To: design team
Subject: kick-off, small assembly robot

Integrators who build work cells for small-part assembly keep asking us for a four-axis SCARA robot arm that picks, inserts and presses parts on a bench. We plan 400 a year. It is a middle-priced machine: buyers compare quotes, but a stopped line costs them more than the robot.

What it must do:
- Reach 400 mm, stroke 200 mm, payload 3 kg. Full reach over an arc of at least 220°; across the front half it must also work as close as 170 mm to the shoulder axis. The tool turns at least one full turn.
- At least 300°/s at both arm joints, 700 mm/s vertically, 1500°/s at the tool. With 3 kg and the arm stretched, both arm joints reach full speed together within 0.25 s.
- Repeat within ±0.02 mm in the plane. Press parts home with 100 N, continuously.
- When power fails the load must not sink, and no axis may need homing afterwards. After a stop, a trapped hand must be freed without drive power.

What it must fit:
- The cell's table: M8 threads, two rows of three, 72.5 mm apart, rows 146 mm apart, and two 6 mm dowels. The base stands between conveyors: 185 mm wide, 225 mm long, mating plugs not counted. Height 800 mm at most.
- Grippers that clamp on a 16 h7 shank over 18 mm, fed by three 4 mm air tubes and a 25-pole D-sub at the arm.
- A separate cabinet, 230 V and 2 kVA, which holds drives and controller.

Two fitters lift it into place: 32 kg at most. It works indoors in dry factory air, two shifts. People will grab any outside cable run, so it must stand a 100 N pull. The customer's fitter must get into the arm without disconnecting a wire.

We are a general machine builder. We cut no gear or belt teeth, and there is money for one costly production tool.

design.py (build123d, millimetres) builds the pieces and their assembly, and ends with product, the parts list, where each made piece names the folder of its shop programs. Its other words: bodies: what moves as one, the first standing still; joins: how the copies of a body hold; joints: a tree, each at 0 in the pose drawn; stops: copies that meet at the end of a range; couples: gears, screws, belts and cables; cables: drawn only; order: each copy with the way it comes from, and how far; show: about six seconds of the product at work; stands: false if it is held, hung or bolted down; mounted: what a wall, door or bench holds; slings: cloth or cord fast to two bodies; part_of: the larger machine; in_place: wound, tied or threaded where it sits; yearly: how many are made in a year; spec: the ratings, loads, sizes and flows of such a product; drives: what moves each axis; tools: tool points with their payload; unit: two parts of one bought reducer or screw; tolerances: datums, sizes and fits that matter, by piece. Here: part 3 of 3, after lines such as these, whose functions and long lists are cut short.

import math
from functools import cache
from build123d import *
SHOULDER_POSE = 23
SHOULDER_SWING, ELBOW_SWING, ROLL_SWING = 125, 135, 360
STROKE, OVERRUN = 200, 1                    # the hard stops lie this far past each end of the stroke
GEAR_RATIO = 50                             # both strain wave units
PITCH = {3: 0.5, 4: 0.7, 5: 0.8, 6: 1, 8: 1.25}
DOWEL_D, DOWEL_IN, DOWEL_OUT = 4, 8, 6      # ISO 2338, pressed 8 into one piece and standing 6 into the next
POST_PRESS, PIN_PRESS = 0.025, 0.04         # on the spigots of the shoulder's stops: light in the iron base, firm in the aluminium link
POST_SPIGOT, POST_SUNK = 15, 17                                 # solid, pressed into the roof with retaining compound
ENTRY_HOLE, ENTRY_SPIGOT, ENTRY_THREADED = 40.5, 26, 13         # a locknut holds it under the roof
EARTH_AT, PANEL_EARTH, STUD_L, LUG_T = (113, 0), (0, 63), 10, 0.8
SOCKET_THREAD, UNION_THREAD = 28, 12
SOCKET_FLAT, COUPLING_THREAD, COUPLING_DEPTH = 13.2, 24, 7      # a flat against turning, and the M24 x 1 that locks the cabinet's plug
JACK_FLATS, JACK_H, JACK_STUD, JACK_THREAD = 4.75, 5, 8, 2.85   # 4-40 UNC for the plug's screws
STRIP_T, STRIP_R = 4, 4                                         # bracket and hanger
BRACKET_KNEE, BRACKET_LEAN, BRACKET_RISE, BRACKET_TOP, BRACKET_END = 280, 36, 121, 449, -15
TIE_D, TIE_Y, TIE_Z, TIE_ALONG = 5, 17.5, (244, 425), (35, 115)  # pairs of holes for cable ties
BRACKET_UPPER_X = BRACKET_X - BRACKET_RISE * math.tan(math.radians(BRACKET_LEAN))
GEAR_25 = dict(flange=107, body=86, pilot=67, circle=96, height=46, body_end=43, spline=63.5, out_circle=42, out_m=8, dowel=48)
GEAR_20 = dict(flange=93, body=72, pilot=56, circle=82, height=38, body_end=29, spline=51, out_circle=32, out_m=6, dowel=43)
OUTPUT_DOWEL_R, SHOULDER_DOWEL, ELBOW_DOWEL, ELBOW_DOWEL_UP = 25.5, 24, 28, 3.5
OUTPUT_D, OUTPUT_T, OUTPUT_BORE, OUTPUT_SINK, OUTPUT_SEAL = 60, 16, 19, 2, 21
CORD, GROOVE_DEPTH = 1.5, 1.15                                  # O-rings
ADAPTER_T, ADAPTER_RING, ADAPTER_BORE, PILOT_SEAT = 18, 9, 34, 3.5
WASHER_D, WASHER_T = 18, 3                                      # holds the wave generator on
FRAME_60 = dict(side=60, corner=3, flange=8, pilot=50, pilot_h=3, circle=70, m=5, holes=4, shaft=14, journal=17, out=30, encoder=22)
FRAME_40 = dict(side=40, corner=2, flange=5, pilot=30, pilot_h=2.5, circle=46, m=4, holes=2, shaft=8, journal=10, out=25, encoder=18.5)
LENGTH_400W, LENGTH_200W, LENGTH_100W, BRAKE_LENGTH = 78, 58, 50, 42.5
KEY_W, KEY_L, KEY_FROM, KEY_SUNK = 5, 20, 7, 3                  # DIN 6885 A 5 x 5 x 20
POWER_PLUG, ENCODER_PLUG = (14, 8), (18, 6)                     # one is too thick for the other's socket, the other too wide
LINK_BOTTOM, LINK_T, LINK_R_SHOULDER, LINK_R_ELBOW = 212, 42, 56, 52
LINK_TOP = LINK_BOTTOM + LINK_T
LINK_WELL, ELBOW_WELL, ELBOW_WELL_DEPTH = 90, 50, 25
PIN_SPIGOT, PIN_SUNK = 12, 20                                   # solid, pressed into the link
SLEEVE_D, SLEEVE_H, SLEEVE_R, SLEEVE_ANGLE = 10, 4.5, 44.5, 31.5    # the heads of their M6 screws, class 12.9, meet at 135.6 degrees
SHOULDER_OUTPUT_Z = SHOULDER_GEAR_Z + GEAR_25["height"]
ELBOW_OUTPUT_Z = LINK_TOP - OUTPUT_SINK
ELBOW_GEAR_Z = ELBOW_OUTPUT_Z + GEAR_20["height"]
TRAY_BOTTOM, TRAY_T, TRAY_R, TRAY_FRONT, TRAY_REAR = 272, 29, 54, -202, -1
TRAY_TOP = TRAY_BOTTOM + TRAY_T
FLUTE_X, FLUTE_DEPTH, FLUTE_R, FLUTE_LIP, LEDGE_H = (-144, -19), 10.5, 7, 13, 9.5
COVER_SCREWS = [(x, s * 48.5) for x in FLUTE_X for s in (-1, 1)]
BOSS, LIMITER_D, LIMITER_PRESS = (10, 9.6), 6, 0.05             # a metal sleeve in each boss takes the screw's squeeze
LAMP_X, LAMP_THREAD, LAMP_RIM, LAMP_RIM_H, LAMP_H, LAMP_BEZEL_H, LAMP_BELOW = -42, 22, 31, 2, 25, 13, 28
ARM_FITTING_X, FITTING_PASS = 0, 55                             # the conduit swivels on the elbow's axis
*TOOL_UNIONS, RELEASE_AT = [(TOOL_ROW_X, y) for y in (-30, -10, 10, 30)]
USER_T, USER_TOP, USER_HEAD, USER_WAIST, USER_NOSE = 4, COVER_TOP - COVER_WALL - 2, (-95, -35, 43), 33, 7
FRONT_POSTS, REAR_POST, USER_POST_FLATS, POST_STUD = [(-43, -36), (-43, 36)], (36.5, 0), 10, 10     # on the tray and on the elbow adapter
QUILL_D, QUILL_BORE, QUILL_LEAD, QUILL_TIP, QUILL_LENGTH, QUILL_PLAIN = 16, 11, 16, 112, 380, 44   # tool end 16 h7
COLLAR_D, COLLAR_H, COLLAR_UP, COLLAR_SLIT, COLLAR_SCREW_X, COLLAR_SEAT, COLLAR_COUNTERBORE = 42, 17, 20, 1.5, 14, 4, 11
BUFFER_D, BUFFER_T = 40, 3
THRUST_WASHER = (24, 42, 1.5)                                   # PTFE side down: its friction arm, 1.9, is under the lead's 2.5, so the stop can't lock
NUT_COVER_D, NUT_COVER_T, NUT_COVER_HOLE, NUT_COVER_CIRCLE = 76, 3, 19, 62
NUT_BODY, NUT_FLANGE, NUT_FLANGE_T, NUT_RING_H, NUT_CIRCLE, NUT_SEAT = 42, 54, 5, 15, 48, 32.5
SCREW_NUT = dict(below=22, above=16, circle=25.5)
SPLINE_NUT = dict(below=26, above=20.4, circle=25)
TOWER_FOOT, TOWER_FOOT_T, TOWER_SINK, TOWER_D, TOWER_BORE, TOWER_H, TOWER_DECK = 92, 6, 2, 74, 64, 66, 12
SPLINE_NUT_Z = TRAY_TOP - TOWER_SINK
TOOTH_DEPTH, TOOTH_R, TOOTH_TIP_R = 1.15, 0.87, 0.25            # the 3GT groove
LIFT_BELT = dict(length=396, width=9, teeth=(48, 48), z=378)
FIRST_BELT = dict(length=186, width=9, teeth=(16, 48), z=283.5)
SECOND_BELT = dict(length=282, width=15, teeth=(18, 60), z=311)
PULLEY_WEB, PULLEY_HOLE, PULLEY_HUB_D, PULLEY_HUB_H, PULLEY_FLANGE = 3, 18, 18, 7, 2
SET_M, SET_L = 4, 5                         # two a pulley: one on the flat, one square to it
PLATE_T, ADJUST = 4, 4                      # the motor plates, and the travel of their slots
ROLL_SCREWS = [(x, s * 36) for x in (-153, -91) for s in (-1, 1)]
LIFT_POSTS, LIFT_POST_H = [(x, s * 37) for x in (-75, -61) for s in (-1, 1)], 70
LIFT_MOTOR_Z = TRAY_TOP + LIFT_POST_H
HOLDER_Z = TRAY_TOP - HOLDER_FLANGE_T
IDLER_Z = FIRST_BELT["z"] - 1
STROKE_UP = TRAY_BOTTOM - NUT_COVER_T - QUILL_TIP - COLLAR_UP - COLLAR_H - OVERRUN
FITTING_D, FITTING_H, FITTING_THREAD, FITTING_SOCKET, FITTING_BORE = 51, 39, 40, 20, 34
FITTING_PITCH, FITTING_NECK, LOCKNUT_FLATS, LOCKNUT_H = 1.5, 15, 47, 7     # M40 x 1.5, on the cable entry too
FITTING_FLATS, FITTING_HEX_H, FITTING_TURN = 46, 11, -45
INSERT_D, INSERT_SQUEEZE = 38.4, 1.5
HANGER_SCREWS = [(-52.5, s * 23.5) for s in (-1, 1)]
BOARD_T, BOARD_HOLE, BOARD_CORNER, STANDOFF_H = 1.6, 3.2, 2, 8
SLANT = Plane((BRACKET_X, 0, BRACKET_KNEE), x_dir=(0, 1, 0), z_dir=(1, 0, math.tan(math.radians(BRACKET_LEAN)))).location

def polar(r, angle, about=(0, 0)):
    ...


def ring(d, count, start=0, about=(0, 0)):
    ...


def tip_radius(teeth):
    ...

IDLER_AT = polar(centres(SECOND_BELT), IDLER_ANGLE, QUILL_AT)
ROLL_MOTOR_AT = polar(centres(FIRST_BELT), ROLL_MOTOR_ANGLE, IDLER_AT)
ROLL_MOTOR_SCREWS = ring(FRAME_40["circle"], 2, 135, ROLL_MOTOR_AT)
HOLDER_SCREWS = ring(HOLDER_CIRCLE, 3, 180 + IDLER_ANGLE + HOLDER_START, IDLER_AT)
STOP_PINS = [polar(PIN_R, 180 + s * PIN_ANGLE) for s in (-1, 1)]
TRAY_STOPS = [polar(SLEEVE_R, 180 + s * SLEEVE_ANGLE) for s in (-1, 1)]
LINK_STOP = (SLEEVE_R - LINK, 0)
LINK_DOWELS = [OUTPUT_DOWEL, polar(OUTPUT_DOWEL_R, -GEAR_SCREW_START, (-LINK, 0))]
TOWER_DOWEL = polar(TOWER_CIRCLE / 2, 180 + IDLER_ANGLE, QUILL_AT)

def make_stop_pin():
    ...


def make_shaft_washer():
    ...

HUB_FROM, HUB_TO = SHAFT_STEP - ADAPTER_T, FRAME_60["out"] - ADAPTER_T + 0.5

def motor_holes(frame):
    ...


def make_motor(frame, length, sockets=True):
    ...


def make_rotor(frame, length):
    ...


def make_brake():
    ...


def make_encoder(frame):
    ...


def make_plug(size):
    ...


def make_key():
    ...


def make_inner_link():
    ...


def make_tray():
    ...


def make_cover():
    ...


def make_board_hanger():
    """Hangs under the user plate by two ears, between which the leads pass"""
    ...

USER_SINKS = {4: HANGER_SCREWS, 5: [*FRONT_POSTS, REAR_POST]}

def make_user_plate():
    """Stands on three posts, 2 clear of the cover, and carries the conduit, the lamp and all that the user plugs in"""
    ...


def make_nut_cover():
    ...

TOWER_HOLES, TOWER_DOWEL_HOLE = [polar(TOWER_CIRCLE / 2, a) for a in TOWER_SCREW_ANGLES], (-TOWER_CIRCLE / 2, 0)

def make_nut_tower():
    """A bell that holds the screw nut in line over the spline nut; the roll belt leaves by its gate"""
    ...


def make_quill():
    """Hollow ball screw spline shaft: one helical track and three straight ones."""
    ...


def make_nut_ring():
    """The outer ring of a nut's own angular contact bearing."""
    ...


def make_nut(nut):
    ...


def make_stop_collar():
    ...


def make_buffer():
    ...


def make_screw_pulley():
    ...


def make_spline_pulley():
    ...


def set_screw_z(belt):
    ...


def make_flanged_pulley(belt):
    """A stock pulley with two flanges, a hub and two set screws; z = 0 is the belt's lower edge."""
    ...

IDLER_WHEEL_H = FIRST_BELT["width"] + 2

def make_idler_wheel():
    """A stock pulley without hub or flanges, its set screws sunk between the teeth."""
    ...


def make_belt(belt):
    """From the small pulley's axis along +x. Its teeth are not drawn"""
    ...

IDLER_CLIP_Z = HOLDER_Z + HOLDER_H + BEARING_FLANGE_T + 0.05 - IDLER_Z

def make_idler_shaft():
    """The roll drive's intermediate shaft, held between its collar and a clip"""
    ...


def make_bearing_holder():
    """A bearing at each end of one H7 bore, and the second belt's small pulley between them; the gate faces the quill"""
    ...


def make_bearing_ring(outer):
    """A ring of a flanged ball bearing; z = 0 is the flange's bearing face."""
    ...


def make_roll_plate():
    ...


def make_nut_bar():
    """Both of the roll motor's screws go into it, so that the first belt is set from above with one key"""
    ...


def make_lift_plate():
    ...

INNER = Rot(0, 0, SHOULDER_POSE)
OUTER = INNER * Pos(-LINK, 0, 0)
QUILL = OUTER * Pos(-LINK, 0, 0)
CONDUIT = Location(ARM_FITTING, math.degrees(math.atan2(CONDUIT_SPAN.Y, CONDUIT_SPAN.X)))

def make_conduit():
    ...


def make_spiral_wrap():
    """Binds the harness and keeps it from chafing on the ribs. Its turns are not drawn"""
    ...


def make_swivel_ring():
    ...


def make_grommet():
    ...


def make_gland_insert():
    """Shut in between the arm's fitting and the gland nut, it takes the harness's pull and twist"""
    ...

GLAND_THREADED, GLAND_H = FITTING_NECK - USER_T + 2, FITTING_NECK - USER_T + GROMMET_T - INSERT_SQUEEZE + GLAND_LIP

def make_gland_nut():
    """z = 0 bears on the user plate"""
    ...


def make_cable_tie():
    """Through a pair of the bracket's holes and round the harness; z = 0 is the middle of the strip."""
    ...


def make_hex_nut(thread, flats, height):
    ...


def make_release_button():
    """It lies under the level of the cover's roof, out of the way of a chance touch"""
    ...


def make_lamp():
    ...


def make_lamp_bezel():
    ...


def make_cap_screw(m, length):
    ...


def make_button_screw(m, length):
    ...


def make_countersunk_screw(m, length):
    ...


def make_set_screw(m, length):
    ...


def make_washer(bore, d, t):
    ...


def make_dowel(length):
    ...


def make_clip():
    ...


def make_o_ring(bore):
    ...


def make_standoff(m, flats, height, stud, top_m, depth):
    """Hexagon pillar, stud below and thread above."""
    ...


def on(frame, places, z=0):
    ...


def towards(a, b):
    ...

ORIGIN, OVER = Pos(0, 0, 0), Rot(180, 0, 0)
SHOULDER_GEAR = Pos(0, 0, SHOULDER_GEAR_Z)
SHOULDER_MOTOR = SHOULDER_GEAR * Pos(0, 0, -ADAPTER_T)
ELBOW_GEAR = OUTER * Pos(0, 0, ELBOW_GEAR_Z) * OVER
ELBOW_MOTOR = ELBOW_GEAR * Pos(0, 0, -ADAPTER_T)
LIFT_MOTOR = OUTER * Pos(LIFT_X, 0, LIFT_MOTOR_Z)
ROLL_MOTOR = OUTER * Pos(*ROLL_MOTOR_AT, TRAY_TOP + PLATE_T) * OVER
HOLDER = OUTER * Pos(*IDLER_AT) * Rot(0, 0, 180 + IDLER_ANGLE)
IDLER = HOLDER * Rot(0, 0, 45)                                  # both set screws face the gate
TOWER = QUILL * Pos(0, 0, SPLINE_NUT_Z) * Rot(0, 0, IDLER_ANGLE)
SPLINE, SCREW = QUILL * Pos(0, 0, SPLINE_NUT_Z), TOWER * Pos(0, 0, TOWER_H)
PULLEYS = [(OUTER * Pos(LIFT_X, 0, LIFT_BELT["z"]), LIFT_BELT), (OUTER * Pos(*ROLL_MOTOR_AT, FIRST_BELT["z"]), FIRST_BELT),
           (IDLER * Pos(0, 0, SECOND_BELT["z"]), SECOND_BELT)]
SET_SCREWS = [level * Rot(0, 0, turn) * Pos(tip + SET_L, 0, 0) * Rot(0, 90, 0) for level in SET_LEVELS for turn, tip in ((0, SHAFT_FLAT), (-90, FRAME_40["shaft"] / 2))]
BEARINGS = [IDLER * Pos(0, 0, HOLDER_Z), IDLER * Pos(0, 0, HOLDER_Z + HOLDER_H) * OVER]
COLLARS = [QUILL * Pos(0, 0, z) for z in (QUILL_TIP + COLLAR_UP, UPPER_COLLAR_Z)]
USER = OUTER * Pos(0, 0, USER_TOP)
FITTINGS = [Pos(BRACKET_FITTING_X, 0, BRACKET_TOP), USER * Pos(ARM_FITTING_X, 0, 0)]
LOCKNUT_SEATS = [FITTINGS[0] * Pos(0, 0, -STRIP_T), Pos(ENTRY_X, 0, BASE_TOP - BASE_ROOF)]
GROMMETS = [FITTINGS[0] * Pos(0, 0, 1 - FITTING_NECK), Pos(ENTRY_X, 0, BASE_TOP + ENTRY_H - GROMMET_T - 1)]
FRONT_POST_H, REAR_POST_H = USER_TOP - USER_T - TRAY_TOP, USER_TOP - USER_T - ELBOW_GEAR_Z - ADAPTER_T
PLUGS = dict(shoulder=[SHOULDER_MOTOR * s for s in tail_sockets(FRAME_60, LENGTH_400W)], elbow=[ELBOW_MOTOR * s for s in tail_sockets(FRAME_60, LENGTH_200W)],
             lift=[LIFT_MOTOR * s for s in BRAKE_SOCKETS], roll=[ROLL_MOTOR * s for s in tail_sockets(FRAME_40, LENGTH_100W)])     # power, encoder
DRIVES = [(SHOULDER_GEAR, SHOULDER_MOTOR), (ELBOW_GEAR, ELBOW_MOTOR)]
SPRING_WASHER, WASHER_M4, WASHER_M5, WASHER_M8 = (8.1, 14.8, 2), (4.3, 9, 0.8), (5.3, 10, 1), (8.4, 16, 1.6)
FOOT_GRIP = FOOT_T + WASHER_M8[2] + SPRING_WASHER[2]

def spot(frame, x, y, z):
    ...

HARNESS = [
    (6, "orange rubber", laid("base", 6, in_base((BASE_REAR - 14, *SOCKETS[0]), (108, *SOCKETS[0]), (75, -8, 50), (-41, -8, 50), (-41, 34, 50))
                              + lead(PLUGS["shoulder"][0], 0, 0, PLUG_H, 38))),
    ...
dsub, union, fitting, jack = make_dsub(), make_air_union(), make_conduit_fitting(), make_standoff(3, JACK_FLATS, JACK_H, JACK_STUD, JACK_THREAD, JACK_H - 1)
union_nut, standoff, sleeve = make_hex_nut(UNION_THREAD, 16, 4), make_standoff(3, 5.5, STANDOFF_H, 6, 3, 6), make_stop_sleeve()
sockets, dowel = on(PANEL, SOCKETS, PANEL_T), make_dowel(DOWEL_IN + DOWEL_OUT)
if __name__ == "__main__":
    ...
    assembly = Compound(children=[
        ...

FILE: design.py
        *[motor * Pos(FRAME_60["shaft"] / 2 - KEY_SUNK, 0, KEY_FROM + KEY_L / 2) * make_key() for _, motor in DRIVES],  # Key
        *[gear * Pos(0, 0, HUB_TO) * make_shaft_washer() for gear, _ in DRIVES],  # Shaft washer
        *[gear * Pos(0, 0, HUB_TO + WASHER_T) * make_cap_screw(5, 12) for gear, _ in DRIVES],  # Shaft screw
        *[gear * Pos(0, 0, size["height"] - GROOVE_DEPTH / 2) * make_o_ring(OUTPUT_SEAL) for (gear, _), size in zip(DRIVES, (GEAR_25, GEAR_20))],  # Output O-ring
        *[motor * Pos(0, 0, GROOVE_DEPTH / 2) * make_o_ring(FRAME_60["pilot"]) for _, motor in DRIVES],  # Motor O-ring
        *[power * make_plug(POWER_PLUG) for power, _ in PLUGS.values()],  # Motor plug
        *[encoder * make_plug(ENCODER_PLUG) for _, encoder in PLUGS.values()],  # Encoder plug

        INNER * Pos(0, 0, LINK_BOTTOM) * make_inner_link(),  # Inner link-1
        *[p * make_washer(*SPRING_WASHER) for p in on(INNER, ring(GEAR_25["out_circle"], 8), LINK_TOP)],  # Spring washer
        *[p * make_cap_screw(8, 30) for p in on(INNER, ring(GEAR_25["out_circle"], 8), LINK_TOP + SPRING_WASHER[2])],  # Link screw
        *[p * OVER * make_cap_screw(6, 25) for p in on(OUTER, ring(GEAR_20["out_circle"], 8), LINK_BOTTOM + ELBOW_WELL_DEPTH)],  # Elbow output screw
        *[p * OVER * make_stop_pin() for p in on(INNER, STOP_PINS, LINK_BOTTOM)],  # Stop pin
        INNER * Pos(*LINK_DOWELS[0], SHOULDER_OUTPUT_Z - DOWEL_OUT) * dowel,  # Dowel-1
        INNER * Pos(*LINK_DOWELS[1], ELBOW_OUTPUT_Z - DOWEL_IN) * dowel,  # Dowel-2
        *[p * sleeve for p in on(INNER, [LINK_STOP], LINK_TOP) + on(OUTER, TRAY_STOPS, TRAY_BOTTOM - SLEEVE_H)],  # Stop sleeve
        INNER * Pos(*LINK_STOP, LINK_TOP + SLEEVE_H) * make_cap_screw(6, 16),  # Link stop screw-1
        *[p * OVER * make_cap_screw(6, 12) for p in on(OUTER, TRAY_STOPS, TRAY_BOTTOM - SLEEVE_H)],  # Stop screw

        OUTER * Pos(0, 0, TRAY_BOTTOM) * make_tray(),  # Tray-1
        OUTER * Pos(GEAR_20["dowel"], 0, ELBOW_GEAR_Z + ELBOW_DOWEL_UP - ELBOW_DOWEL) * make_dowel(ELBOW_DOWEL),  # Elbow dowel-1
        OUTER * Pos(*TOWER_DOWEL, SPLINE_NUT_Z - DOWEL_IN) * dowel,  # Dowel-3
        QUILL * Pos(0, 0, TRAY_BOTTOM) * OVER * make_nut_cover(),  # Nut cover-1
        *[p * OVER * make_countersunk_screw(3, 8) for p in on(QUILL, ring(NUT_COVER_CIRCLE, 3), TRAY_BOTTOM - NUT_COVER_T)],  # Nut cover screw
        SPLINE * make_nut_ring(),  # Spline nut ring-1
        SPLINE * make_nut(SPLINE_NUT),  # Spline nut-1
        SCREW * make_nut_ring(),  # Screw nut ring-1
        SCREW * make_nut(SCREW_NUT),  # Screw nut-1
        *[p * make_cap_screw(3, 12) for nut in (SPLINE, SCREW) for p in on(nut, ring(NUT_CIRCLE, 6), NUT_FLANGE_T)],  # Nut flange screw
        SPLINE * Pos(0, 0, SPLINE_NUT["above"]) * make_spline_pulley(),  # Spline pulley-1
        SCREW * Pos(0, 0, SCREW_NUT["above"]) * make_screw_pulley(),  # Screw pulley-1
        *[p * make_cap_screw(3, 8) for place, nut in ((SPLINE, SPLINE_NUT), (SCREW, SCREW_NUT)) for p in on(place, ring(nut["circle"], 4), nut["above"] + PULLEY_WEB)],  # Pulley screw
        TOWER * make_nut_tower(),  # Nut tower-1
        *[p * make_cap_screw(4, 12) for p in on(TOWER, TOWER_HOLES, TOWER_FOOT_T)],  # Tower screw
        QUILL * Pos(0, 0, QUILL_TIP) * make_quill(),  # Quill-1
        *[p * make_stop_collar() for p in COLLARS],  # Stop collar
        *[p * Pos(COLLAR_SCREW_X, -COLLAR_SEAT, COLLAR_H / 2) * Rot(90, 0, 0) * make_cap_screw(6, 16) for p in COLLARS],  # Collar screw
        COLLARS[1] * Pos(0, 0, -BUFFER_T) * make_buffer(),  # Buffer-1

        COLLARS[1] * Pos(0, 0, -BUFFER_T - THRUST_WASHER[2]) * make_washer(*THRUST_WASHER),  # Thrust washer-1

        OUTER * Pos(0, 0, TRAY_TOP) * make_roll_plate(),  # Roll plate-1
        *[p * make_washer(*WASHER_M4) for p in on(OUTER, ROLL_SCREWS, TRAY_TOP + PLATE_T)],  # Washer M4
        *[p * make_cap_screw(4, 12) for p in on(OUTER, ROLL_SCREWS, TRAY_TOP + PLATE_T + WASHER_M4[2])],  # Roll plate screw
        ROLL_MOTOR * make_motor(FRAME_40, LENGTH_100W),  # Roll motor-1
        ROLL_MOTOR * make_rotor(FRAME_40, LENGTH_100W),  # Roll rotor-1
        ROLL_MOTOR * Pos(0, 0, -LENGTH_100W) * make_encoder(FRAME_40),  # Roll encoder-1
        *[p * make_cap_screw(4, 16) for p in on(OUTER, ROLL_MOTOR_SCREWS, TRAY_TOP + PLATE_T + FRAME_40["flange"])],  # Roll motor screw
        OUTER * Pos(*ROLL_MOTOR_AT, TRAY_TOP - PLATE_T) * Rot(0, 0, towards(ROLL_MOTOR_AT, ROLL_MOTOR_SCREWS[0])) * make_nut_bar(),  # Nut bar-1
        HOLDER * Pos(0, 0, HOLDER_Z) * make_bearing_holder(),  # Bearing holder-1
        *[p * make_button_screw(3, 8) for p in on(OUTER, HOLDER_SCREWS, TRAY_TOP + PLATE_T)],  # Holder screw
        *[p * make_bearing_ring(True) for p in BEARINGS],  # Bearing outer ring
        *[p * make_bearing_ring(False) for p in BEARINGS],  # Bearing inner ring
        IDLER * Pos(0, 0, IDLER_Z) * make_idler_shaft(),  # Idler shaft-1
        IDLER * Pos(0, 0, IDLER_Z + IDLER_CLIP_Z) * make_clip(),  # Idler clip-1
        IDLER * Pos(0, 0, IDLER_Z) * make_idler_wheel(),  # Idler wheel-1
        PULLEYS[0][0] * make_flanged_pulley(LIFT_BELT),  # Lift motor pulley-1
        PULLEYS[1][0] * make_flanged_pulley(FIRST_BELT),  # Roll motor pulley-1
        PULLEYS[2][0] * make_flanged_pulley(SECOND_BELT),  # Idler pulley-1
        *[p * make_set_screw(SET_M, SET_L) for p in SET_SCREWS],  # Set screw
        PULLEYS[0][0] * Rot(0, 0, 180) * make_belt(LIFT_BELT),  # Lift belt-1
        OUTER * Pos(*ROLL_MOTOR_AT, FIRST_BELT["z"]) * Rot(0, 0, towards(ROLL_MOTOR_AT, IDLER_AT)) * make_belt(FIRST_BELT),  # First roll belt-1
        HOLDER * Pos(0, 0, SECOND_BELT["z"]) * make_belt(SECOND_BELT),  # Second roll belt-1

        *[p * make_standoff(5, 8, LIFT_POST_H, POST_STUD, 5, 12) for p in on(OUTER, LIFT_POSTS, TRAY_TOP)],  # Lift post
        LIFT_MOTOR * make_lift_plate(),  # Lift plate-1
        *[p * make_washer(*WASHER_M5) for p in on(OUTER, LIFT_POSTS, LIFT_MOTOR_Z + PLATE_T)],  # Washer M5
        *[p * make_cap_screw(5, 12) for p in on(OUTER, LIFT_POSTS, LIFT_MOTOR_Z + PLATE_T + WASHER_M5[2])],  # Lift plate screw
        LIFT_MOTOR * make_motor(FRAME_40, LENGTH_100W, False),  # Lift motor-1
        LIFT_MOTOR * make_rotor(FRAME_40, LENGTH_100W),  # Lift rotor-1
        LIFT_MOTOR * make_brake(),  # Lift brake-1
        LIFT_MOTOR * Pos(0, 0, -LENGTH_100W - BRAKE_LENGTH) * make_encoder(FRAME_40),  # Lift encoder-1
        *[p * OVER * make_cap_screw(4, 10) for p in on(LIFT_MOTOR, motor_holes(FRAME_40), -FRAME_40["flange"])],  # Lift motor screw

        OUTER * Pos(0, 0, TRAY_TOP) * make_cover(),  # Cover-1
        *[p * make_washer(4.3, LIMITER_D, LEDGE_H) for p in on(OUTER, COVER_SCREWS, TRAY_TOP)],  # Cover sleeve
        *[p * make_button_screw(4, 16) for p in on(OUTER, COVER_SCREWS, TRAY_TOP + LEDGE_H)],  # Cover screw
        *[p * make_standoff(6, USER_POST_FLATS, FRONT_POST_H, POST_STUD, 5, 12) for p in on(OUTER, FRONT_POSTS, TRAY_TOP)],  # Front post
        OUTER * Pos(*REAR_POST, ELBOW_GEAR_Z + ADAPTER_T) * make_standoff(6, USER_POST_FLATS, REAR_POST_H, POST_STUD, 5, 12),  # Rear post-1
        USER * Pos(0, 0, -USER_T) * make_user_plate(),  # User plate-1
        *[p * make_countersunk_screw(5, 12) for p in on(USER, USER_SINKS[5])],  # User plate screw
        OUTER * make_board_hanger(),  # Board hanger-1
        *[p * make_countersunk_screw(4, 8) for p in on(USER, HANGER_SCREWS)],  # Hanger screw
        USER * Pos(*RELEASE_AT) * make_release_button(),  # Brake release button-1
        USER * Pos(LAMP_X, 0, 0) * make_lamp(),  # Lamp-1
        USER * Pos(LAMP_X, 0, 0) * make_lamp_bezel(),  # Lamp bezel-1
        USER * Pos(LAMP_X, 0, -USER_T - 5) * make_hex_nut(LAMP_THREAD, 26, 5),  # Lamp locknut-1
        *[Pos(p.position) * Rot(0, 0, FITTING_TURN) * fitting for p in FITTINGS],  # Conduit fitting
        *[p * Pos(0, 0, -LOCKNUT_H) * make_hex_nut(FITTING_THREAD, LOCKNUT_FLATS, LOCKNUT_H) for p in LOCKNUT_SEATS],  # Fitting locknut
        *[p * make_grommet() for p in GROMMETS],  # Grommet
        FITTINGS[1] * Pos(0, 0, INSERT_SQUEEZE / 2 - FITTING_NECK) * OVER * make_gland_insert(),  # Gland insert-1
        FITTINGS[1] * Pos(0, 0, -USER_T) * OVER * make_gland_nut(),  # Gland nut-1
        *[SLANT * Pos(0, along, 0) * make_cable_tie() for along in TIE_ALONG],  # Cable tie
        *[p * Pos(0, 0, FITTING_H - FITTING_SOCKET) * make_swivel_ring() for p in FITTINGS],  # Swivel ring
        CONDUIT * make_conduit(),  # Conduit-1
        CONDUIT * make_spiral_wrap(),  # Spiral wrap-1
    ])


def copies(name, first, last=None):
    return [f"{name}-{k}" for k in range(first, (last or first) + 1)]


def one(*names):
    return [f"{name}-1" for name in names]


def made(name, material, finish, **more):
    return {name: {"folder": name.lower().replace(" ", "_"), "material": material, "finish": finish, **more}}


def standard(name, size, finish="blackened steel"):
    return {name: {"bought": size, "finish": finish}}


def unit(name, sold_as, finish, grams, material="steel", threads=None, **more):
    return {name: {"bought": sold_as, "finish": finish, "material": material, "grams": grams, **({"threads": threads} if threads else {}), **more}}


def thread(male, d, z0, z1, places=((0, 0),), pitch=None):
    return [{"male": male, "d": d, "pitch": pitch or PITCH[d], "from": [x, y, z0], "to": [x, y, z1]} for x, y in places]


def servo(joint, sold_as, frame, grams):
    shaft = thread(False, 5, frame["out"], frame["out"] - 12) if frame is FRAME_60 else None
    return {**unit(f"{joint} motor", sold_as, "black paint", grams[0], "aluminium"), **unit(f"{joint} rotor", sold_as, "steel", grams[1], threads=shaft),
            **unit(f"{joint} encoder", sold_as, "black plastic", grams[2], "plastic")}


def reducer(joint, sold_as, gear, grams, case):
    output = thread(False, gear["out_m"], gear["height"], gear["height"] - OUTPUT_T + 1, ring(gear["out_circle"], 8))
    return {**unit(f"{joint} circular spline", sold_as, case, grams[0]), **unit(f"{joint} flexspline", sold_as, "steel", grams[1], threads=output),
            **unit(f"{joint} wave generator", sold_as, "steel", grams[2])}


def set_screw_threads(d, z):
    return [{"male": False, "d": SET_M, "pitch": PITCH[SET_M], "from": [*polar(d / 2, turn), z], "to": [*polar(FRAME_40["shaft"] / 2, turn), z]} for turn in (0, -90)]


def stock_pulley(name, belt, grams):
    return unit(name, f"timing pulley 3GT, {belt['teeth'][0]} teeth, bore 8, for a {belt['width']} belt", "aluminium", grams, "aluminium", set_screw_threads(PULLEY_HUB_D, set_screw_z(belt)))


def stock_belt(name, belt, grams):
    return unit(name, f"timing belt 3GT, {belt['length']} x {belt['width']}, glass cord", "black rubber", grams, "rubber")


def panel_socket(name, insert):
    threads = thread(True, SOCKET_THREAD, 0, -10, pitch=1) + thread(False, COUPLING_THREAD, 0, -COUPLING_DEPTH, pitch=1)
    return unit(name, f"circular panel socket M28 with screw lock, {insert}", "dark grey plastic", 25, "PA6", threads)


def hexagon_post(name, height, grams):
    return unit(name, f"hexagon post {USER_POST_FLATS} x {height:g}, M6 stud and M5 thread", "zinc steel", grams, threads=thread(True, 6, 0, -POST_STUD) + thread(False, 5, height, height - 12))


def nut_threads(nut):
    return thread(False, 3, nut["above"], nut["above"] - 7, ring(nut["circle"], 4))


def hinge(name, parent, body, place, swing=None):
    return {"name": name, "type": "hinge", "on": parent, "moves": body, "at": list(place.position), "axis": [0, 0, 1], **({"range": swing} if swing else {})}


def put(names, way, travel=40):
    return {"put": names, "from": list(way), "travel": travel}


def heading(frame, x, y, z):
    return spot(frame, x, y, z) - frame.position


def drive_steps(joint, k, way, *seal):
    """Motor, adapter and strain wave unit; way is where the shaft points."""
    back = -way
    return [{"put": one(f"{joint} adapter")}, put(copies("Motor O-ring", k), back),
            put(one(f"{joint} motor", f"{joint} rotor", f"{joint} encoder"), back, 60), put(copies("Motor screw", 4 * k - 3, 4 * k), back, 110),
            put(copies("Motor plug", k) + copies("Encoder plug", k), back), {"put": copies("Key", k), "path": [list(heading(DRIVES[k - 1][1], 4, 0, 0)), list(way * 40)]},
            put(one(f"{joint} O-ring"), way), put(one(f"{joint} circular spline", f"{joint} flexspline", f"{joint} wave generator", *seal), way, 60),
            put(copies("Shaft washer", k), way, 60), put(copies("Shaft screw", k), way, 60), put(copies("Output O-ring", k), way)]


def set_screws(k):
    return [put(copies("Set screw", n), heading(SET_SCREWS[n - 1], 0, 0, 1)) for n in (2 * k - 1, 2 * k)]


TOP, BOTTOM, REAR = Vector(0, 0, 1), Vector(0, 0, -1), Vector(1, 0, 0)
ARM_REAR, ARM_SIDE = Vector(*polar(1, SHOULDER_POSE)), Vector(*polar(1, SHOULDER_POSE - 90))
BALL_SCREW = "ball screw spline shaft 16 x 16, compact series, C5, hollow, with rotary screw nut in its support bearing"
FITTING = "swivel conduit fitting M40 for 42.5 conduit"
BALL_SPLINE = "rotary ball spline nut 16, compact series, with support bearing"
LIFT_SERVO = "AC servo motor 100 W 200 V 0.32 N m 3000 rpm, 40 frame, 24 V spring brake 0.32 N m, 17-bit absolute encoder"
ELBOW_REDUCER = "strain wave reducer size 20, 50:1, cup type with crossed roller bearing and lip seal"
LAMP = "pilot lamp 22, green LED 20 mA"
SHOULDER_ROTOR = one("Shoulder rotor", "Shoulder wave generator", "Key", "Shaft washer", "Shaft screw")
ELBOW_ROTOR = one("Elbow rotor", "Elbow wave generator") + ["Key-2", "Shaft washer-2", "Shaft screw-2"]

product = {
    "name": "Four-axis SCARA robot, 400 mm reach, 3 kg",
    "yearly": 400,
    "pieces": {
        **made("Base", "cast iron", "#dcdde3 paint"),
        **made("Rear panel", "steel DC01", "#dcdde3 paint"),
        **made("Conduit bracket", "structural steel S355", "#e6e7ea paint"),
        **made("Cable entry", "acetal (POM)", "black plastic", threads=thread(True, FITTING_THREAD, -ENTRY_SPIGOT, ENTRY_THREADED - ENTRY_SPIGOT, pitch=FITTING_PITCH)),
        **made("Stop post", "alloy steel 42CrMo4", "zinc steel"),
        **made("Stop pin", "alloy steel 42CrMo4", "zinc steel"),
        **made("Stop sleeve", "alloy steel 42CrMo4", "zinc steel"),
        **made("Shaft washer", "stainless steel 303", "stainless steel"),
        **made("Shoulder adapter", "aluminium 6061-T6", "aluminium"),
        **made("Elbow adapter", "aluminium 6061-T6", "aluminium"),
        **made("Inner link", "aluminium 6061-T6", "#dcdde3 paint"),
        **made("Tray", "aluminium 6061-T6", "#dcdde3 paint"),
        **made("Cover", "ABS V0", "#e6e7ec plastic"),
        **made("Nut cover", "mild steel S235", "blackened steel"),
        **made("Nut tower", "aluminium 6061-T6", "aluminium"),
        **made("Board hanger", "mild steel S235", "zinc steel"),
        **made("User plate", "mild steel S235", "zinc steel"),
        **made("Grommet", "rubber NBR", "black rubber"),
        **made("Gland insert", "rubber NBR", "black rubber"),
        **made("Nut bar", "mild steel S235", "zinc steel"),
        **made("Roll plate", "mild steel S235", "zinc steel"),
        **made("Lift plate", "mild steel S235", "zinc steel"),
        **made("Bearing holder", "aluminium 6061-T6", "aluminium"),
        **made("Idler shaft", "steel C45", "blackened steel"),
        **made("Spline pulley", "aluminium 6061-T6", "aluminium"),
        **made("Screw pulley", "aluminium 6061-T6", "aluminium"),
        **made("Stop collar", "stainless steel 303", "stainless steel"),
        **made("Buffer", "rubber NBR", "black rubber"),
        **made("Battery board", "FR4", "green plastic"),
        **made("Arm board", "FR4", "green plastic"),
        **servo("Shoulder", "AC servo motor 400 W 200 V 1.27 N m 3000 rpm, 60 frame, shaft seal, 17-bit absolute encoder", FRAME_60, (820, 380, 100)),
        **servo("Elbow", "AC servo motor 200 W 200 V 0.64 N m 3000 rpm, 60 frame, shaft seal, 17-bit absolute encoder", FRAME_60, (550, 280, 100)),
        **servo("Lift", LIFT_SERVO, FRAME_40, (280, 110, 60)),
        **unit("Lift brake", LIFT_SERVO, "black paint", 250),
        **servo("Roll", "AC servo motor 100 W 200 V 0.32 N m 3000 rpm, 40 frame, shaft seal, 17-bit absolute encoder", FRAME_40, (280, 110, 60)),
        **reducer("Shoulder", "strain wave reducer size 25, 50:1, cup type with crossed roller bearing and lip seal", GEAR_25, (900, 370, 230), "steel"),
        **reducer("Elbow", ELBOW_REDUCER, GEAR_20, (512, 310, 150), "steel"), **unit("Elbow seal", ELBOW_REDUCER, "black rubber", 8, "rubber NBR"),
        **unit("Quill", BALL_SCREW, "steel", 290),
        **unit("Screw nut", BALL_SCREW, "steel", 130, threads=nut_threads(SCREW_NUT)),
        **unit("Screw nut ring", BALL_SCREW, "steel", 80),
        **unit("Spline nut", BALL_SPLINE, "steel", 120, threads=nut_threads(SPLINE_NUT)),
        **unit("Spline nut ring", BALL_SPLINE, "steel", 70),
        **unit("Bearing outer ring", "flanged ball bearing F608-2Z, 8 x 22 x 7", "steel", 9),
        **unit("Bearing inner ring", "flanged ball bearing F608-2Z, 8 x 22 x 7", "steel", 4),
        **stock_pulley("Lift motor pulley", LIFT_BELT, 60), **stock_pulley("Roll motor pulley", FIRST_BELT, 8), **stock_pulley("Idler pulley", SECOND_BELT, 11),
        **unit("Idler wheel", f"timing pulley 3GT, {FIRST_BELT['teeth'][1]} teeth, no hub, bore 8, for a {FIRST_BELT['width']} belt", "aluminium", 43, "aluminium",
               set_screw_threads(2 * (tip_radius(FIRST_BELT["teeth"][1]) - TOOTH_DEPTH), IDLER_WHEEL_H / 2)),
        **unit("Thrust washer", "thrust washer ISO 6525, 24 x 42 x 1.5, PTFE on steel", "dark grey plastic", 11),
        **stock_belt("Lift belt", LIFT_BELT, 10), **stock_belt("First roll belt", FIRST_BELT, 4), **stock_belt("Second roll belt", SECOND_BELT, 11),
        **unit("Key", "parallel key DIN 6885 A 5 x 5 x 20", "steel", 4),
        **unit("Lift post", f"hexagon standoff M5 x {LIFT_POST_H}, male and female", "zinc steel", 30,
               threads=thread(True, 5, 0, -POST_STUD) + thread(False, 5, LIFT_POST_H, LIFT_POST_H - 12)),
        **hexagon_post("Front post", FRONT_POST_H, 138), **hexagon_post("Rear post", REAR_POST_H, 133),
        **unit("Cover sleeve", "compression limiter for M4, 6 x 9.5", "brass", 1, "brass"),
        **unit("Standoff", "hexagon standoff M3 x 8, male and female", "brass", 2, "brass", thread(True, 3, 0, -6) + thread(False, 3, STANDOFF_H, STANDOFF_H - 6)),
        **unit("Motor plug", "keyed motor plug with latch, 6 poles, 300 V 9 A", "black plastic", 4, "PA6"),
        **unit("Encoder plug", "keyed encoder plug with latch, flat, 6 poles, 30 V 1 A", "black plastic", 3, "PA6"),
        **panel_socket("Shoulder socket", "4 pins, 400 V 10 A, key A"), **panel_socket("Quill drive socket", "10 pins, 400 V 10 A, key B"),
        **panel_socket("Elbow socket", "5 pins, 400 V 10 A, key C"), **panel_socket("Encoder socket", "14 contacts, 60 V 2 A, key D"),
        **unit("Brake release button", "momentary push button M12, 24 V 2 A", "stainless steel", 8, "stainless steel 304", thread(True, UNION_THREAD, 0, -11, pitch=1)),
        **unit("Socket locknut", "locknut M28 x 1", "brass", 10, "brass", thread(False, SOCKET_THREAD, 0, 4, pitch=1)),
        **unit("Air union", "bulkhead push-in union M12 for 4 mm tube", "dark grey plastic", 6, "PA6", thread(True, UNION_THREAD, 0, -11, pitch=1)),
        **unit("Union locknut", "locknut M12 x 1", "brass", 4, "brass", thread(False, UNION_THREAD, 0, 4, pitch=1)),
        **unit("Signal connector", "D-sub socket, 25 poles", "dark grey plastic", 14, "PA6"),
        **unit("Jack post", "D-sub jack post 4-40 UNC with an M3 x 8 stud", "steel", 1, threads=thread(True, 3, 0, -JACK_STUD) + thread(False, JACK_THREAD, JACK_H, 1, pitch=0.635)),
        **unit("Earth lug", "crimp ring terminal M4", "tin", 1, "copper"),
        **unit("Earth stud", "earthing weld stud M4 x 10 with an 8 flange", "steel", 1, threads=thread(True, 4, LUG_T, STUD_L)),
        **unit("Cable tie", "cable tie 3.6 x 150", "white plastic", 1, "PA6", flexible=True),
        **unit("Lamp", LAMP, "#1fa548 plastic", 16, "PC", thread(True, LAMP_THREAD, 0, -14, pitch=1)),
        **unit("Lamp bezel", LAMP, "chrome", 4, "PC"),
        **unit("Lamp locknut", "locknut M22 x 1", "black plastic", 2, "PA6", thread(False, LAMP_THREAD, 0, 5, pitch=1)),
        **unit("Conduit fitting", FITTING, "black plastic", 36, "PA6", thread(True, FITTING_THREAD, 0, -FITTING_NECK, pitch=FITTING_PITCH)),
        **unit("Swivel ring", FITTING, "black plastic", 4, "PA6"),
        **unit("Spiral wrap", "spiral wrap hose for a 35 bundle", "black plastic", 30, "HDPE", flexible=True),
        **unit("Fitting locknut", "locknut M40 x 1.5", "black plastic", 6, "PA6", thread(False, FITTING_THREAD, 0, LOCKNUT_H, pitch=FITTING_PITCH)),
        **unit("Gland nut", "cable gland cap nut M40 x 1.5, nickel-plated", "chrome", 75, "brass", thread(False, FITTING_THREAD, 0, GLAND_THREADED, pitch=FITTING_PITCH)),
        **unit("Conduit", "corrugated conduit hose 42.5 x 36.5", "black plastic", 90, "PA6", flexible=True),
        **unit("Spring washer", "spring washer DIN 127 8", "zinc steel", 2),
        **standard("Shoulder O-ring", "ORING 67x1.5", "black rubber"), **standard("Elbow O-ring", "ORING 56x1.5", "black rubber"),
        **standard("Output O-ring", "ORING 21x1.5", "black rubber"), **standard("Motor O-ring", "ORING 50x1.5", "black rubber"),
        # The foot bolts are 30 long and are drawn as far as the table's face
        **unit("Foot bolt", "M8 cap screw into the table", "blackened steel", 16, threads=thread(True, 8, 0, -FOOT_GRIP), hosted=True),
        **standard("Link screw", "ISO4762 M8x30"), **standard("Foot washer", "ISO7089 M8", "zinc steel"), **standard("Idler clip", "DIN6799 6"),
        **standard("Dowel", "ISO2338 4x14", "steel"), **standard("Shoulder dowel", "ISO2338 4x24", "steel"), **standard("Elbow dowel", "ISO2338 4x28", "steel"),
        **standard("Elbow output screw", "ISO4762 M6x25"), **standard("Link stop screw", "ISO4762 M6x16"), **standard("Collar screw", "ISO4762 M6x16"),
        **standard("Shoulder gear screw", "ISO4762 M5x30"), **standard("Elbow gear screw", "ISO4762 M5x25"), **standard("Motor screw", "ISO4762 M5x16"),
        **standard("Shaft screw", "ISO4762 M5x12"), **standard("Stop screw", "ISO4762 M6x12"), **standard("Lift plate screw", "ISO4762 M5x12"),
        **standard("Tower screw", "ISO4762 M4x12"), **standard("Roll plate screw", "ISO4762 M4x12"), **standard("Roll motor screw", "ISO4762 M4x16"),
        **standard("Lift motor screw", "ISO4762 M4x10"), **standard("Nut flange screw", "ISO4762 M3x12"), **standard("Pulley screw", "ISO4762 M3x8"),
        **standard("Cover screw", "ISO7380 M4x16"), **standard("Panel screw", "ISO7380 M4x10", "stainless steel"), **standard("Earth screw", "ISO7380 M4x8", "zinc steel"),
        **standard("Holder screw", "ISO7380 M3x8"), **standard("Board screw", "ISO7380 M3x6", "zinc steel"), **standard("Jack post nut", "ISO4032 M3", "zinc steel"),
        **standard("Bracket screw", "ISO10642 M3x10"), **standard("Nut cover screw", "ISO10642 M3x8"), **standard("User plate screw", "ISO10642 M5x12"),
        **standard("Set screw", "ISO4026 M4x5"), **standard("Earth nut", "ISO10511 M4", "zinc steel"),
        **standard("Hanger screw", "ISO10642 M4x8"), **standard("Washer M4", "ISO7089 M4", "zinc steel"), **standard("Washer M5", "ISO7089 M5", "zinc steel"),
    },
    "bodies": {
        "base": one("Base"),
        "shoulder rotor": SHOULDER_ROTOR,
        "inner link": one("Inner link", "Shoulder flexspline", "Elbow flexspline", "Stop sleeve", "Link stop screw", "Conduit", "Spiral wrap") + ["Swivel ring-2"]
        + copies("Output O-ring", 1, 2) + copies("Spring washer", 7, 14) + copies("Link screw", 1, 8) + copies("Elbow output screw", 1, 8)
        + copies("Stop pin", 1, 2) + copies("Dowel", 1, 2),
        "outer arm": one("Tray", "Cover", "Nut cover", "Nut tower", "Board hanger", "Roll plate", "Nut bar", "Lift plate", "Bearing holder", "Arm board", "Elbow adapter",
                         "Elbow motor", "Elbow encoder", "Elbow circular spline", "Elbow seal", "Elbow O-ring", "Elbow dowel", "Lift motor", "Lift brake", "Lift encoder",
                         "Roll motor", "Roll encoder", "Spline nut ring", "Screw nut ring", "Lift belt", "First roll belt", "Second roll belt", "Rear post", "User plate",
                         "Lamp", "Lamp bezel", "Lamp locknut", "Brake release button", "Gland insert", "Gland nut")
        + ["Motor O-ring-2", "Dowel-3", "Conduit fitting-2", "Signal connector-2", "Earth lug-2", "Earth screw-2"]
        + [copy for span in (("Elbow gear screw", 1, 8), ("Motor screw", 5, 8), ("Motor plug", 2, 4), ("Encoder plug", 2, 4), ("Stop sleeve", 2, 3), ("Stop screw", 1, 2),
                             ("Nut cover screw", 1, 3), ("Nut flange screw", 1, 12), ("Tower screw", 1, 4), ("Washer M4", 1, 4), ("Roll plate screw", 1, 4),
                             ("Roll motor screw", 1, 2), ("Holder screw", 1, 3), ("Bearing outer ring", 1, 2), ("Lift post", 1, 4), ("Washer M5", 1, 4),
                             ("Lift plate screw", 1, 4), ("Lift motor screw", 1, 2), ("Cover sleeve", 1, 4), ("Cover screw", 1, 4), ("Air union", 4, 6),
                             ("Union locknut", 4, 7), ("Jack post", 3, 4), ("Jack post nut", 3, 4), ("Standoff", 5, 8), ("Board screw", 5, 8), ("Front post", 1, 2),
                             ("User plate screw", 1, 3), ("Hanger screw", 1, 2)) for copy in copies(*span)],
        "elbow rotor": ELBOW_ROTOR,
        "lift rotor": one("Lift rotor", "Lift motor pulley") + copies("Set screw", 1, 2),
        "screw nut": one("Screw nut", "Screw pulley") + copies("Pulley screw", 5, 8),
        "roll rotor": one("Roll rotor", "Roll motor pulley") + copies("Set screw", 3, 4),
        "idler": one("Idler shaft", "Idler pulley", "Idler wheel", "Idler clip") + copies("Set screw", 5, 8) + copies("Bearing inner ring", 1, 2),
        "spline nut": one("Spline nut", "Spline pulley") + copies("Pulley screw", 1, 4),
        "quill": one("Quill", "Buffer", "Thrust washer") + copies("Stop collar", 1, 2) + copies("Collar screw", 1, 2),
    },
    "joins": [["Buffer-1", "Stop collar-2", "glue"], ["Thrust washer-1", "Buffer-1", "glue"], ["Earth stud-1", "Rear panel-1", "weld"],
              *[[pin, piece, "press"] for piece, pins in (("Base-1", one("Stop post", "Shoulder dowel")), ("Inner link-1", copies("Stop pin", 1, 2) + copies("Dowel", 1, 2)),
                                                          ("Tray-1", ["Elbow dowel-1", "Dowel-3"]), ("Cover-1", copies("Cover sleeve", 1, 4))) for pin in pins],
              *[[grommet, bore, "press"] for grommet, bore in zip(copies("Grommet", 1, 2), one("Conduit fitting", "Cable entry"))],
              *[[tie, "Conduit bracket-1", "tie"] for tie in copies("Cable tie", 1, 2)],
              *[[collar, "Quill-1", "clamp"] for collar in copies("Stop collar", 1, 2)],
              *[[f"{plug}-{k + 1}", motor, "snap"] for k, motor in enumerate(one("Shoulder motor", "Elbow motor", "Lift brake", "Roll motor")) for plug in ("Motor plug", "Encoder plug")]],
    # The post's spigot comes to 15 m7 in its H7 hole and is set in with retaining compound; the pins hang, so they are tight at every size.
    "tolerances": {"Stop post": {"features": [{"at": [0, 0, -POST_SUNK / 2], "d": POST_SPIGOT + POST_PRESS, "size": "h7"}]},
                   "Stop pin": {"features": [{"at": [0, 0, -PIN_SUNK / 2], "d": PIN_SPIGOT + PIN_PRESS, "size": "js7"}]}},
    "joints": [
        hinge("shoulder", "base", "inner link", SHOULDER_GEAR * Pos(0, 0, 35), [-SHOULDER_SWING - SHOULDER_POSE, SHOULDER_SWING - SHOULDER_POSE]),
        hinge("elbow", "inner link", "outer arm", ELBOW_GEAR * Pos(0, 0, 27), [-ELBOW_SWING, ELBOW_SWING]),
        hinge("roll", "outer arm", "spline nut", SPLINE, [-ROLL_SWING, ROLL_SWING]),
        {"name": "lift", "type": "slide", "on": "spline nut", "moves": "quill", "at": list(SPLINE.position), "axis": [0, 0, 1], "range": [STROKE_UP - STROKE, STROKE_UP]},
        hinge("shoulder rotor", "base", "shoulder rotor", SHOULDER_MOTOR),
        hinge("elbow rotor", "outer arm", "elbow rotor", ELBOW_MOTOR),
        hinge("screw nut", "outer arm", "screw nut", SCREW),
        hinge("lift rotor", "outer arm", "lift rotor", LIFT_MOTOR),
        hinge("idler", "outer arm", "idler", BEARINGS[0]),
        hinge("roll rotor", "outer arm", "roll rotor", ROLL_MOTOR),
    ],
    "stops": [{"joint": "lift", "at": STROKE_UP + OVERRUN, "between": one("Stop collar", "Nut cover")},
              {"joint": "lift", "at": STROKE_UP - STROKE - OVERRUN, "between": one("Thrust washer", "Screw pulley")}],
    "slings": [["Conduit-1", "base", "inner link"]],
    "couples": [
        {"follows": "shoulder rotor", "drive": "shoulder", "ratio": -GEAR_RATIO, "between": one("Shoulder wave generator", "Shoulder flexspline"), "unit": True},
        {"follows": "elbow rotor", "drive": "elbow", "ratio": GEAR_RATIO, "between": one("Elbow wave generator", "Elbow circular spline"), "unit": True},
        {"follows": "screw nut", "drive": "lift", "ratio": -360 / QUILL_LEAD, "between": one("Screw nut", "Quill"), "unit": True},
        {"follows": "lift rotor", "drive": "screw nut", "between": one("Lift motor pulley", "Screw pulley"), "belt": "Lift belt-1"},
        {"follows": "idler", "drive": "roll", "between": one("Idler pulley", "Spline pulley"), "belt": "Second roll belt-1"},
        {"follows": "roll rotor", "drive": "idler", "between": one("Roll motor pulley", "Idler wheel"), "belt": "First roll belt-1"},
    ],
    # Shoulder and elbow: the reducers' ratings, or 0.7 of motor torque x 50 where that is less. Lift: 0.32 N m on a 16 lead. Belts give 0.9.
    # Roll: (0.32 less 0.02 N m for the seal) x 10. With the power off, 3 kg puts 0.09 N m on the lift's 0.32 N m brake, and as much on the roll,
    # which has no brake: the drag of seal, motor and belts, about 0.35 N m at the quill by estimate, holds that.
    "drives": [
        {"joint": "shoulder", "by": one("Shoulder motor", "Shoulder rotor"), "rated": 39, "peak": 98, "speed": 360, "brake": False},
        {"joint": "elbow", "by": one("Elbow motor", "Elbow rotor"), "rated": 22, "peak": 56, "speed": 360, "brake": False},
        {"joint": "lift", "by": one("Lift motor", "Lift rotor"), "rated": 110, "peak": 330, "speed": 800, "brake": True, "with": "roll"},
        {"joint": "roll", "by": one("Roll motor", "Roll rotor"), "rated": 2.7, "peak": 8.4, "speed": 1800, "brake": False},
    ],
    "tools": [{"on": "Quill-1", "at": list(spot(QUILL, 0, 0, QUILL_TIP)), "payload_kg": 3}],
    # The cabinet (230 V, 2 kVA) holds a 10 A breaker, the four drives with their overload trips, the 24 V supply
    # and the two-channel stop circuit, which cuts the drives and drops the brake.
    # Rail           source                        rating                     goes to
    # 200 V, 3 phase drive 1, shoulder socket      2.8 A rated, 8.5 A peak    shoulder motor, 4 x 0.75 mm2
    # 200 V, 3 phase drive 2, elbow socket         1.6 A rated, 4.9 A peak    elbow motor, 4 x 0.5 mm2 through the conduit
    # 200 V, 3 phase drive 3, quill drive socket   0.9 A rated, 2.8 A peak    lift motor, 6 x 0.5 mm2 through the conduit
    # 24 V           brake output, the same socket 0.3 A                      lift brake, by two cores of the lift motor's cable
    # 200 V, 3 phase drive 4, the same socket      0.9 A rated, 2.8 A peak    roll motor, 4 x 0.5 mm2 through the conduit
    # 5 V and RS-485 the drives, encoder socket    0.1 A an encoder           battery board and its 1 A fuse; from it the shoulder encoder, and through the conduit
    #                                                                         the arm board, which feeds the elbow, lift and roll encoders
    # 5 V            servo-on output               15 mA                      lamp, by both boards
    # 24 V           brake release input           5 mA                       button on the user plate, by both boards; while it is held and the drives are off,
    #                                                                         the cabinet frees the brake, after a stop too
    # 3.6 V          battery board's cell          0.2 mA                     the four encoders' turn counters while the cabinet is off; 0.47 F on each board keeps
    #                                                                         them for half an hour without the cell, or with the harness unplugged
    # earth          shoulder and elbow sockets    1.5 mm2                    a screw in the base, a stud on the rear panel, a screw on the board hanger, all on bare metal
    # 24 V signals   user's D-sub                  0.5 A a core, 12 cores     D-sub on the user plate; three 4 mm air tubes at 6 bar run beside it
    "cables": [{"d": d, "finish": finish, "through": through} for d, finish, through in HARNESS],
    # Screws go in with medium threadlocker, but the cover's four dry, since it cracks ABS; they take a ball-end key down their flutes.
    # The spline nut comes on a transfer sleeve, which the quill pushes out.
    # The belts are endless: each is looped over its pulleys and then tensioned by its plate
    # The second roll belt goes into the holder on its pulley, before the idler shaft shuts it in.
    # The idler shaft's bearings are pressed on by their inner rings: the lower beforehand, up to the collar; the upper last, just past the clip's groove,
    # with the shaft's lower end on the anvil. Their outer rings slide into the holder.
    # The harness is made and tested on the bench, wired to the panel; its small plugs are drawn through entry, conduit and cover and plugged into the arm.
    # For service the conduit is let out of the bracket's fitting and the cover slides up it; the arm's plugs part the harness, and no lead is unwired.
    "order": [
        {"put": one("Base")},
        put(copies("Standoff", 1, 4), TOP, 10),
        {"put": one("Battery board"), "path": [[0, 0, 20], [150, 0, 0]]}, put(copies("Board screw", 1, 4), TOP, 10),
        put(one("Earth lug"), TOP, 10), put(["Earth lug-3"], TOP, 10), put(one("Earth screw"), TOP, 10),
        put(one("Stop post", "Shoulder dowel"), TOP), put(one("Cable entry"), TOP), put(["Fitting locknut-2"], BOTTOM, 15),
        {"group": "shoulder drive", "steps": drive_steps("Shoulder", 1, TOP)},
        put(["@shoulder drive"], TOP, 130), put(copies("Shoulder gear screw", 1, 8), TOP, 60),
        {"group": "arm", "steps": [
            {"put": one("Tray")},
            put(["Elbow dowel-1", "Dowel-3"], TOP), put(copies("Stop sleeve", 2, 3), BOTTOM), put(copies("Stop screw", 1, 2), BOTTOM),
            {"group": "elbow drive", "steps": drive_steps("Elbow", 2, BOTTOM, "Elbow seal")},
            put(["@elbow drive"], TOP, 60), put(copies("Elbow gear screw", 1, 8), TOP, 100),
            put(one("Spline nut ring", "Spline nut"), TOP), put(copies("Nut flange screw", 1, 6), TOP),
            put(one("Spline pulley"), TOP), put(copies("Pulley screw", 1, 4), TOP),
            {"group": "roll drive", "steps": [
                {"put": one("Bearing holder")},
                put(one("Roll plate"), TOP), put(copies("Holder screw", 1, 3), TOP),
                {"group": "second stage", "steps": [{"put": one("Idler pulley")}, {"put": one("Second roll belt"), "in_place": "wound"}]},
                put(["@second stage"], heading(HOLDER, 1, 0, 0)),
                {"group": "idler shaft", "steps": [{"put": one("Idler shaft")}, put(one("Bearing outer ring", "Bearing inner ring"), TOP, 60)]},
                put(["@idler shaft"], BOTTOM, 70), put(["Bearing outer ring-2", "Bearing inner ring-2"], TOP),
                put(one("Idler clip"), heading(IDLER, -1, 0, 0)), *set_screws(3),
                put(one("Idler wheel"), BOTTOM), *set_screws(4),
                put(one("Roll motor", "Roll rotor", "Roll encoder"), TOP), put(one("Roll motor pulley"), BOTTOM), *set_screws(2),
                put(one("Nut bar"), BOTTOM), put(copies("Roll motor screw", 1, 2), TOP, 90),
                {"put": one("First roll belt"), "in_place": "wound"}, put(["Motor plug-4", "Encoder plug-4"], TOP)]},
            put(["@roll drive"], TOP, 60),
            put(copies("Washer M4", 1, 4), TOP, 90), put(copies("Roll plate screw", 1, 4), TOP, 90),
            put(one("Nut tower"), TOP, 80), put(copies("Tower screw", 1, 4), TOP, 80),
            put(one("Quill", "Screw nut", "Screw nut ring"), TOP, 280), put(copies("Nut flange screw", 7, 12), TOP),
            put(one("Screw pulley"), TOP, 130), put(copies("Pulley screw", 5, 8), TOP),
            put(copies("Lift post", 1, 4), TOP),
            {"group": "lift drive", "steps": [
                {"put": one("Lift plate")}, put(one("Lift motor", "Lift rotor", "Lift brake", "Lift encoder"), BOTTOM), put(copies("Lift motor screw", 1, 2), BOTTOM, 120),
                put(one("Lift motor pulley"), TOP), *set_screws(1),
                *[{"put": [plug], "path": [[0, 0, 14], list(ARM_SIDE * side)]} for plug, side in (("Motor plug-3", 40), ("Encoder plug-3", -40))]]},
            put(["@lift drive"], TOP, 260), {"put": one("Lift belt"), "in_place": "wound"},
            put(copies("Washer M5", 1, 4), TOP), put(copies("Lift plate screw", 1, 4), TOP),
            put(one("Nut cover"), BOTTOM, 170), put(copies("Nut cover screw", 1, 3), BOTTOM),
            put(one("Stop collar"), BOTTOM), put(one("Collar screw"), ARM_SIDE),
            {"group": "upper collar", "steps": [{"put": ["Stop collar-2"]}, put(one("Buffer"), BOTTOM), put(one("Thrust washer"), BOTTOM)]},
            put(["@upper collar"], TOP), put(["Collar screw-2"], ARM_SIDE),
            put(copies("Front post", 1, 2) + one("Rear post"), TOP),

            {"group": "user plate", "steps": [
                {"put": one("User plate")}, put(["Conduit fitting-2", "Swivel ring-2"], TOP), put(one("Gland insert"), BOTTOM), put(one("Gland nut"), BOTTOM),
                put(one("Lamp", "Lamp bezel"), TOP), put(one("Lamp locknut"), BOTTOM),
                put(copies("Air union", 4, 6) + one("Brake release button"), TOP), put(copies("Union locknut", 4, 7), BOTTOM),
                put(["Signal connector-2"], TOP), put(copies("Jack post", 3, 4), TOP), put(copies("Jack post nut", 3, 4), BOTTOM),
                put(one("Board hanger"), BOTTOM), put(copies("Hanger screw", 1, 2), TOP),
                put(copies("Standoff", 5, 8), ARM_REAR, 15), put(one("Arm board"), ARM_REAR), put(copies("Board screw", 5, 8), ARM_REAR),
                put(["Earth lug-2"], ARM_REAR), put(["Earth screw-2"], ARM_REAR)]},
            put(["@user plate"], TOP, 130), put(copies("User plate screw", 1, 3), TOP),
            {"group": "link", "steps": [{"put": one("Inner link")}, put(one("Dowel") + copies("Stop pin", 1, 2), BOTTOM), put(["Dowel-2"], TOP),
                                        put(one("Stop sleeve"), TOP), put(one("Link stop screw"), TOP)]},
            put(["@link"], BOTTOM), put(copies("Elbow output screw", 1, 8), BOTTOM, 60)]},
        put(["@arm"], TOP, 60), put(copies("Spring washer", 7, 14), TOP), put(copies("Link screw", 1, 8), TOP),
        put(one("Conduit bracket"), REAR), put(copies("Bracket screw", 1, 4), REAR),
        put(one("Conduit fitting", "Swivel ring"), TOP), put(one("Fitting locknut"), BOTTOM, 15),
        {"group": "cover", "steps": [{"put": one("Cover")}, put(copies("Cover sleeve", 1, 4), BOTTOM)]},
        put(["@cover"], TOP, 260), put(copies("Cover screw", 1, 4), TOP, 220),
        {"put": one("Spiral wrap"), "in_place": "wound"}, {"put": one("Conduit"), "in_place": "threaded"},
        put(one("Grommet"), BOTTOM, 15), put(["Grommet-2"], TOP, 15), {"put": copies("Cable tie", 1, 2), "in_place": "tied"},
        {"group": "panel", "steps": [
            {"put": one("Rear panel")}, put(one("Earth stud"), -REAR), put(["Earth lug-4"], -REAR), put(one("Earth nut"), -REAR),
            put(one("Shoulder socket", "Quill drive socket", "Elbow socket", "Encoder socket"), REAR), put(copies("Socket locknut", 1, 4), -REAR),
            put(copies("Air union", 1, 3), REAR), put(copies("Union locknut", 1, 3), -REAR),
            put(one("Signal connector"), REAR), put(copies("Jack post", 1, 2), REAR), put(copies("Jack post nut", 1, 2), -REAR)]},
        put(["@panel"], REAR), put(copies("Panel screw", 1, 4), REAR),
        put(copies("Foot washer", 1, 6), TOP), put(copies("Spring washer", 1, 6), TOP), put(copies("Foot bolt", 1, 6), TOP),
    ],
    "show": [
        {"light": True, "seconds": 0.2},
        {"move": {"shoulder": 25, "elbow": 65, "lift": 100}, "seconds": 1.2},
        {"move": {"lift": -70}, "seconds": 0.6}, {"move": {"lift": 100}, "seconds": 0.6},
        {"move": {"shoulder": -65, "elbow": -60, "roll": 270}, "seconds": 1.6},
        {"move": {"lift": -70}, "seconds": 0.6}, {"move": {"lift": 100}, "seconds": 0.6},
        {"move": {"shoulder": 0, "elbow": 0, "roll": 0, "lift": 0}, "seconds": 1.2},
    ],
    "stands": False,
    "part_of": "work cell, to whose table it is bolted",
    "mounted": one("Base"),
    "spec": {"grams": 28000, "volts": 230, "loads": [
        {"on": "Quill-1", "newtons": 330, "way": [0, 0, 1], "at": list(spot(QUILL, 0, 0, QUILL_TIP))},      # the lift's peak push
        {"on": "User plate-1", "newtons": 100, "way": list(ARM_REAR), "at": list(spot(USER, ARM_FITTING_X - FITTING_D / 2, 0, 0))},     # a pull on the conduit
        {"on": "Conduit bracket-1", "newtons": 100, "way": [1, 0, 0], "at": [BRACKET_UPPER_X, 0, BRACKET_TOP - STRIP_R - STRIP_T]}]},      # a hand
}
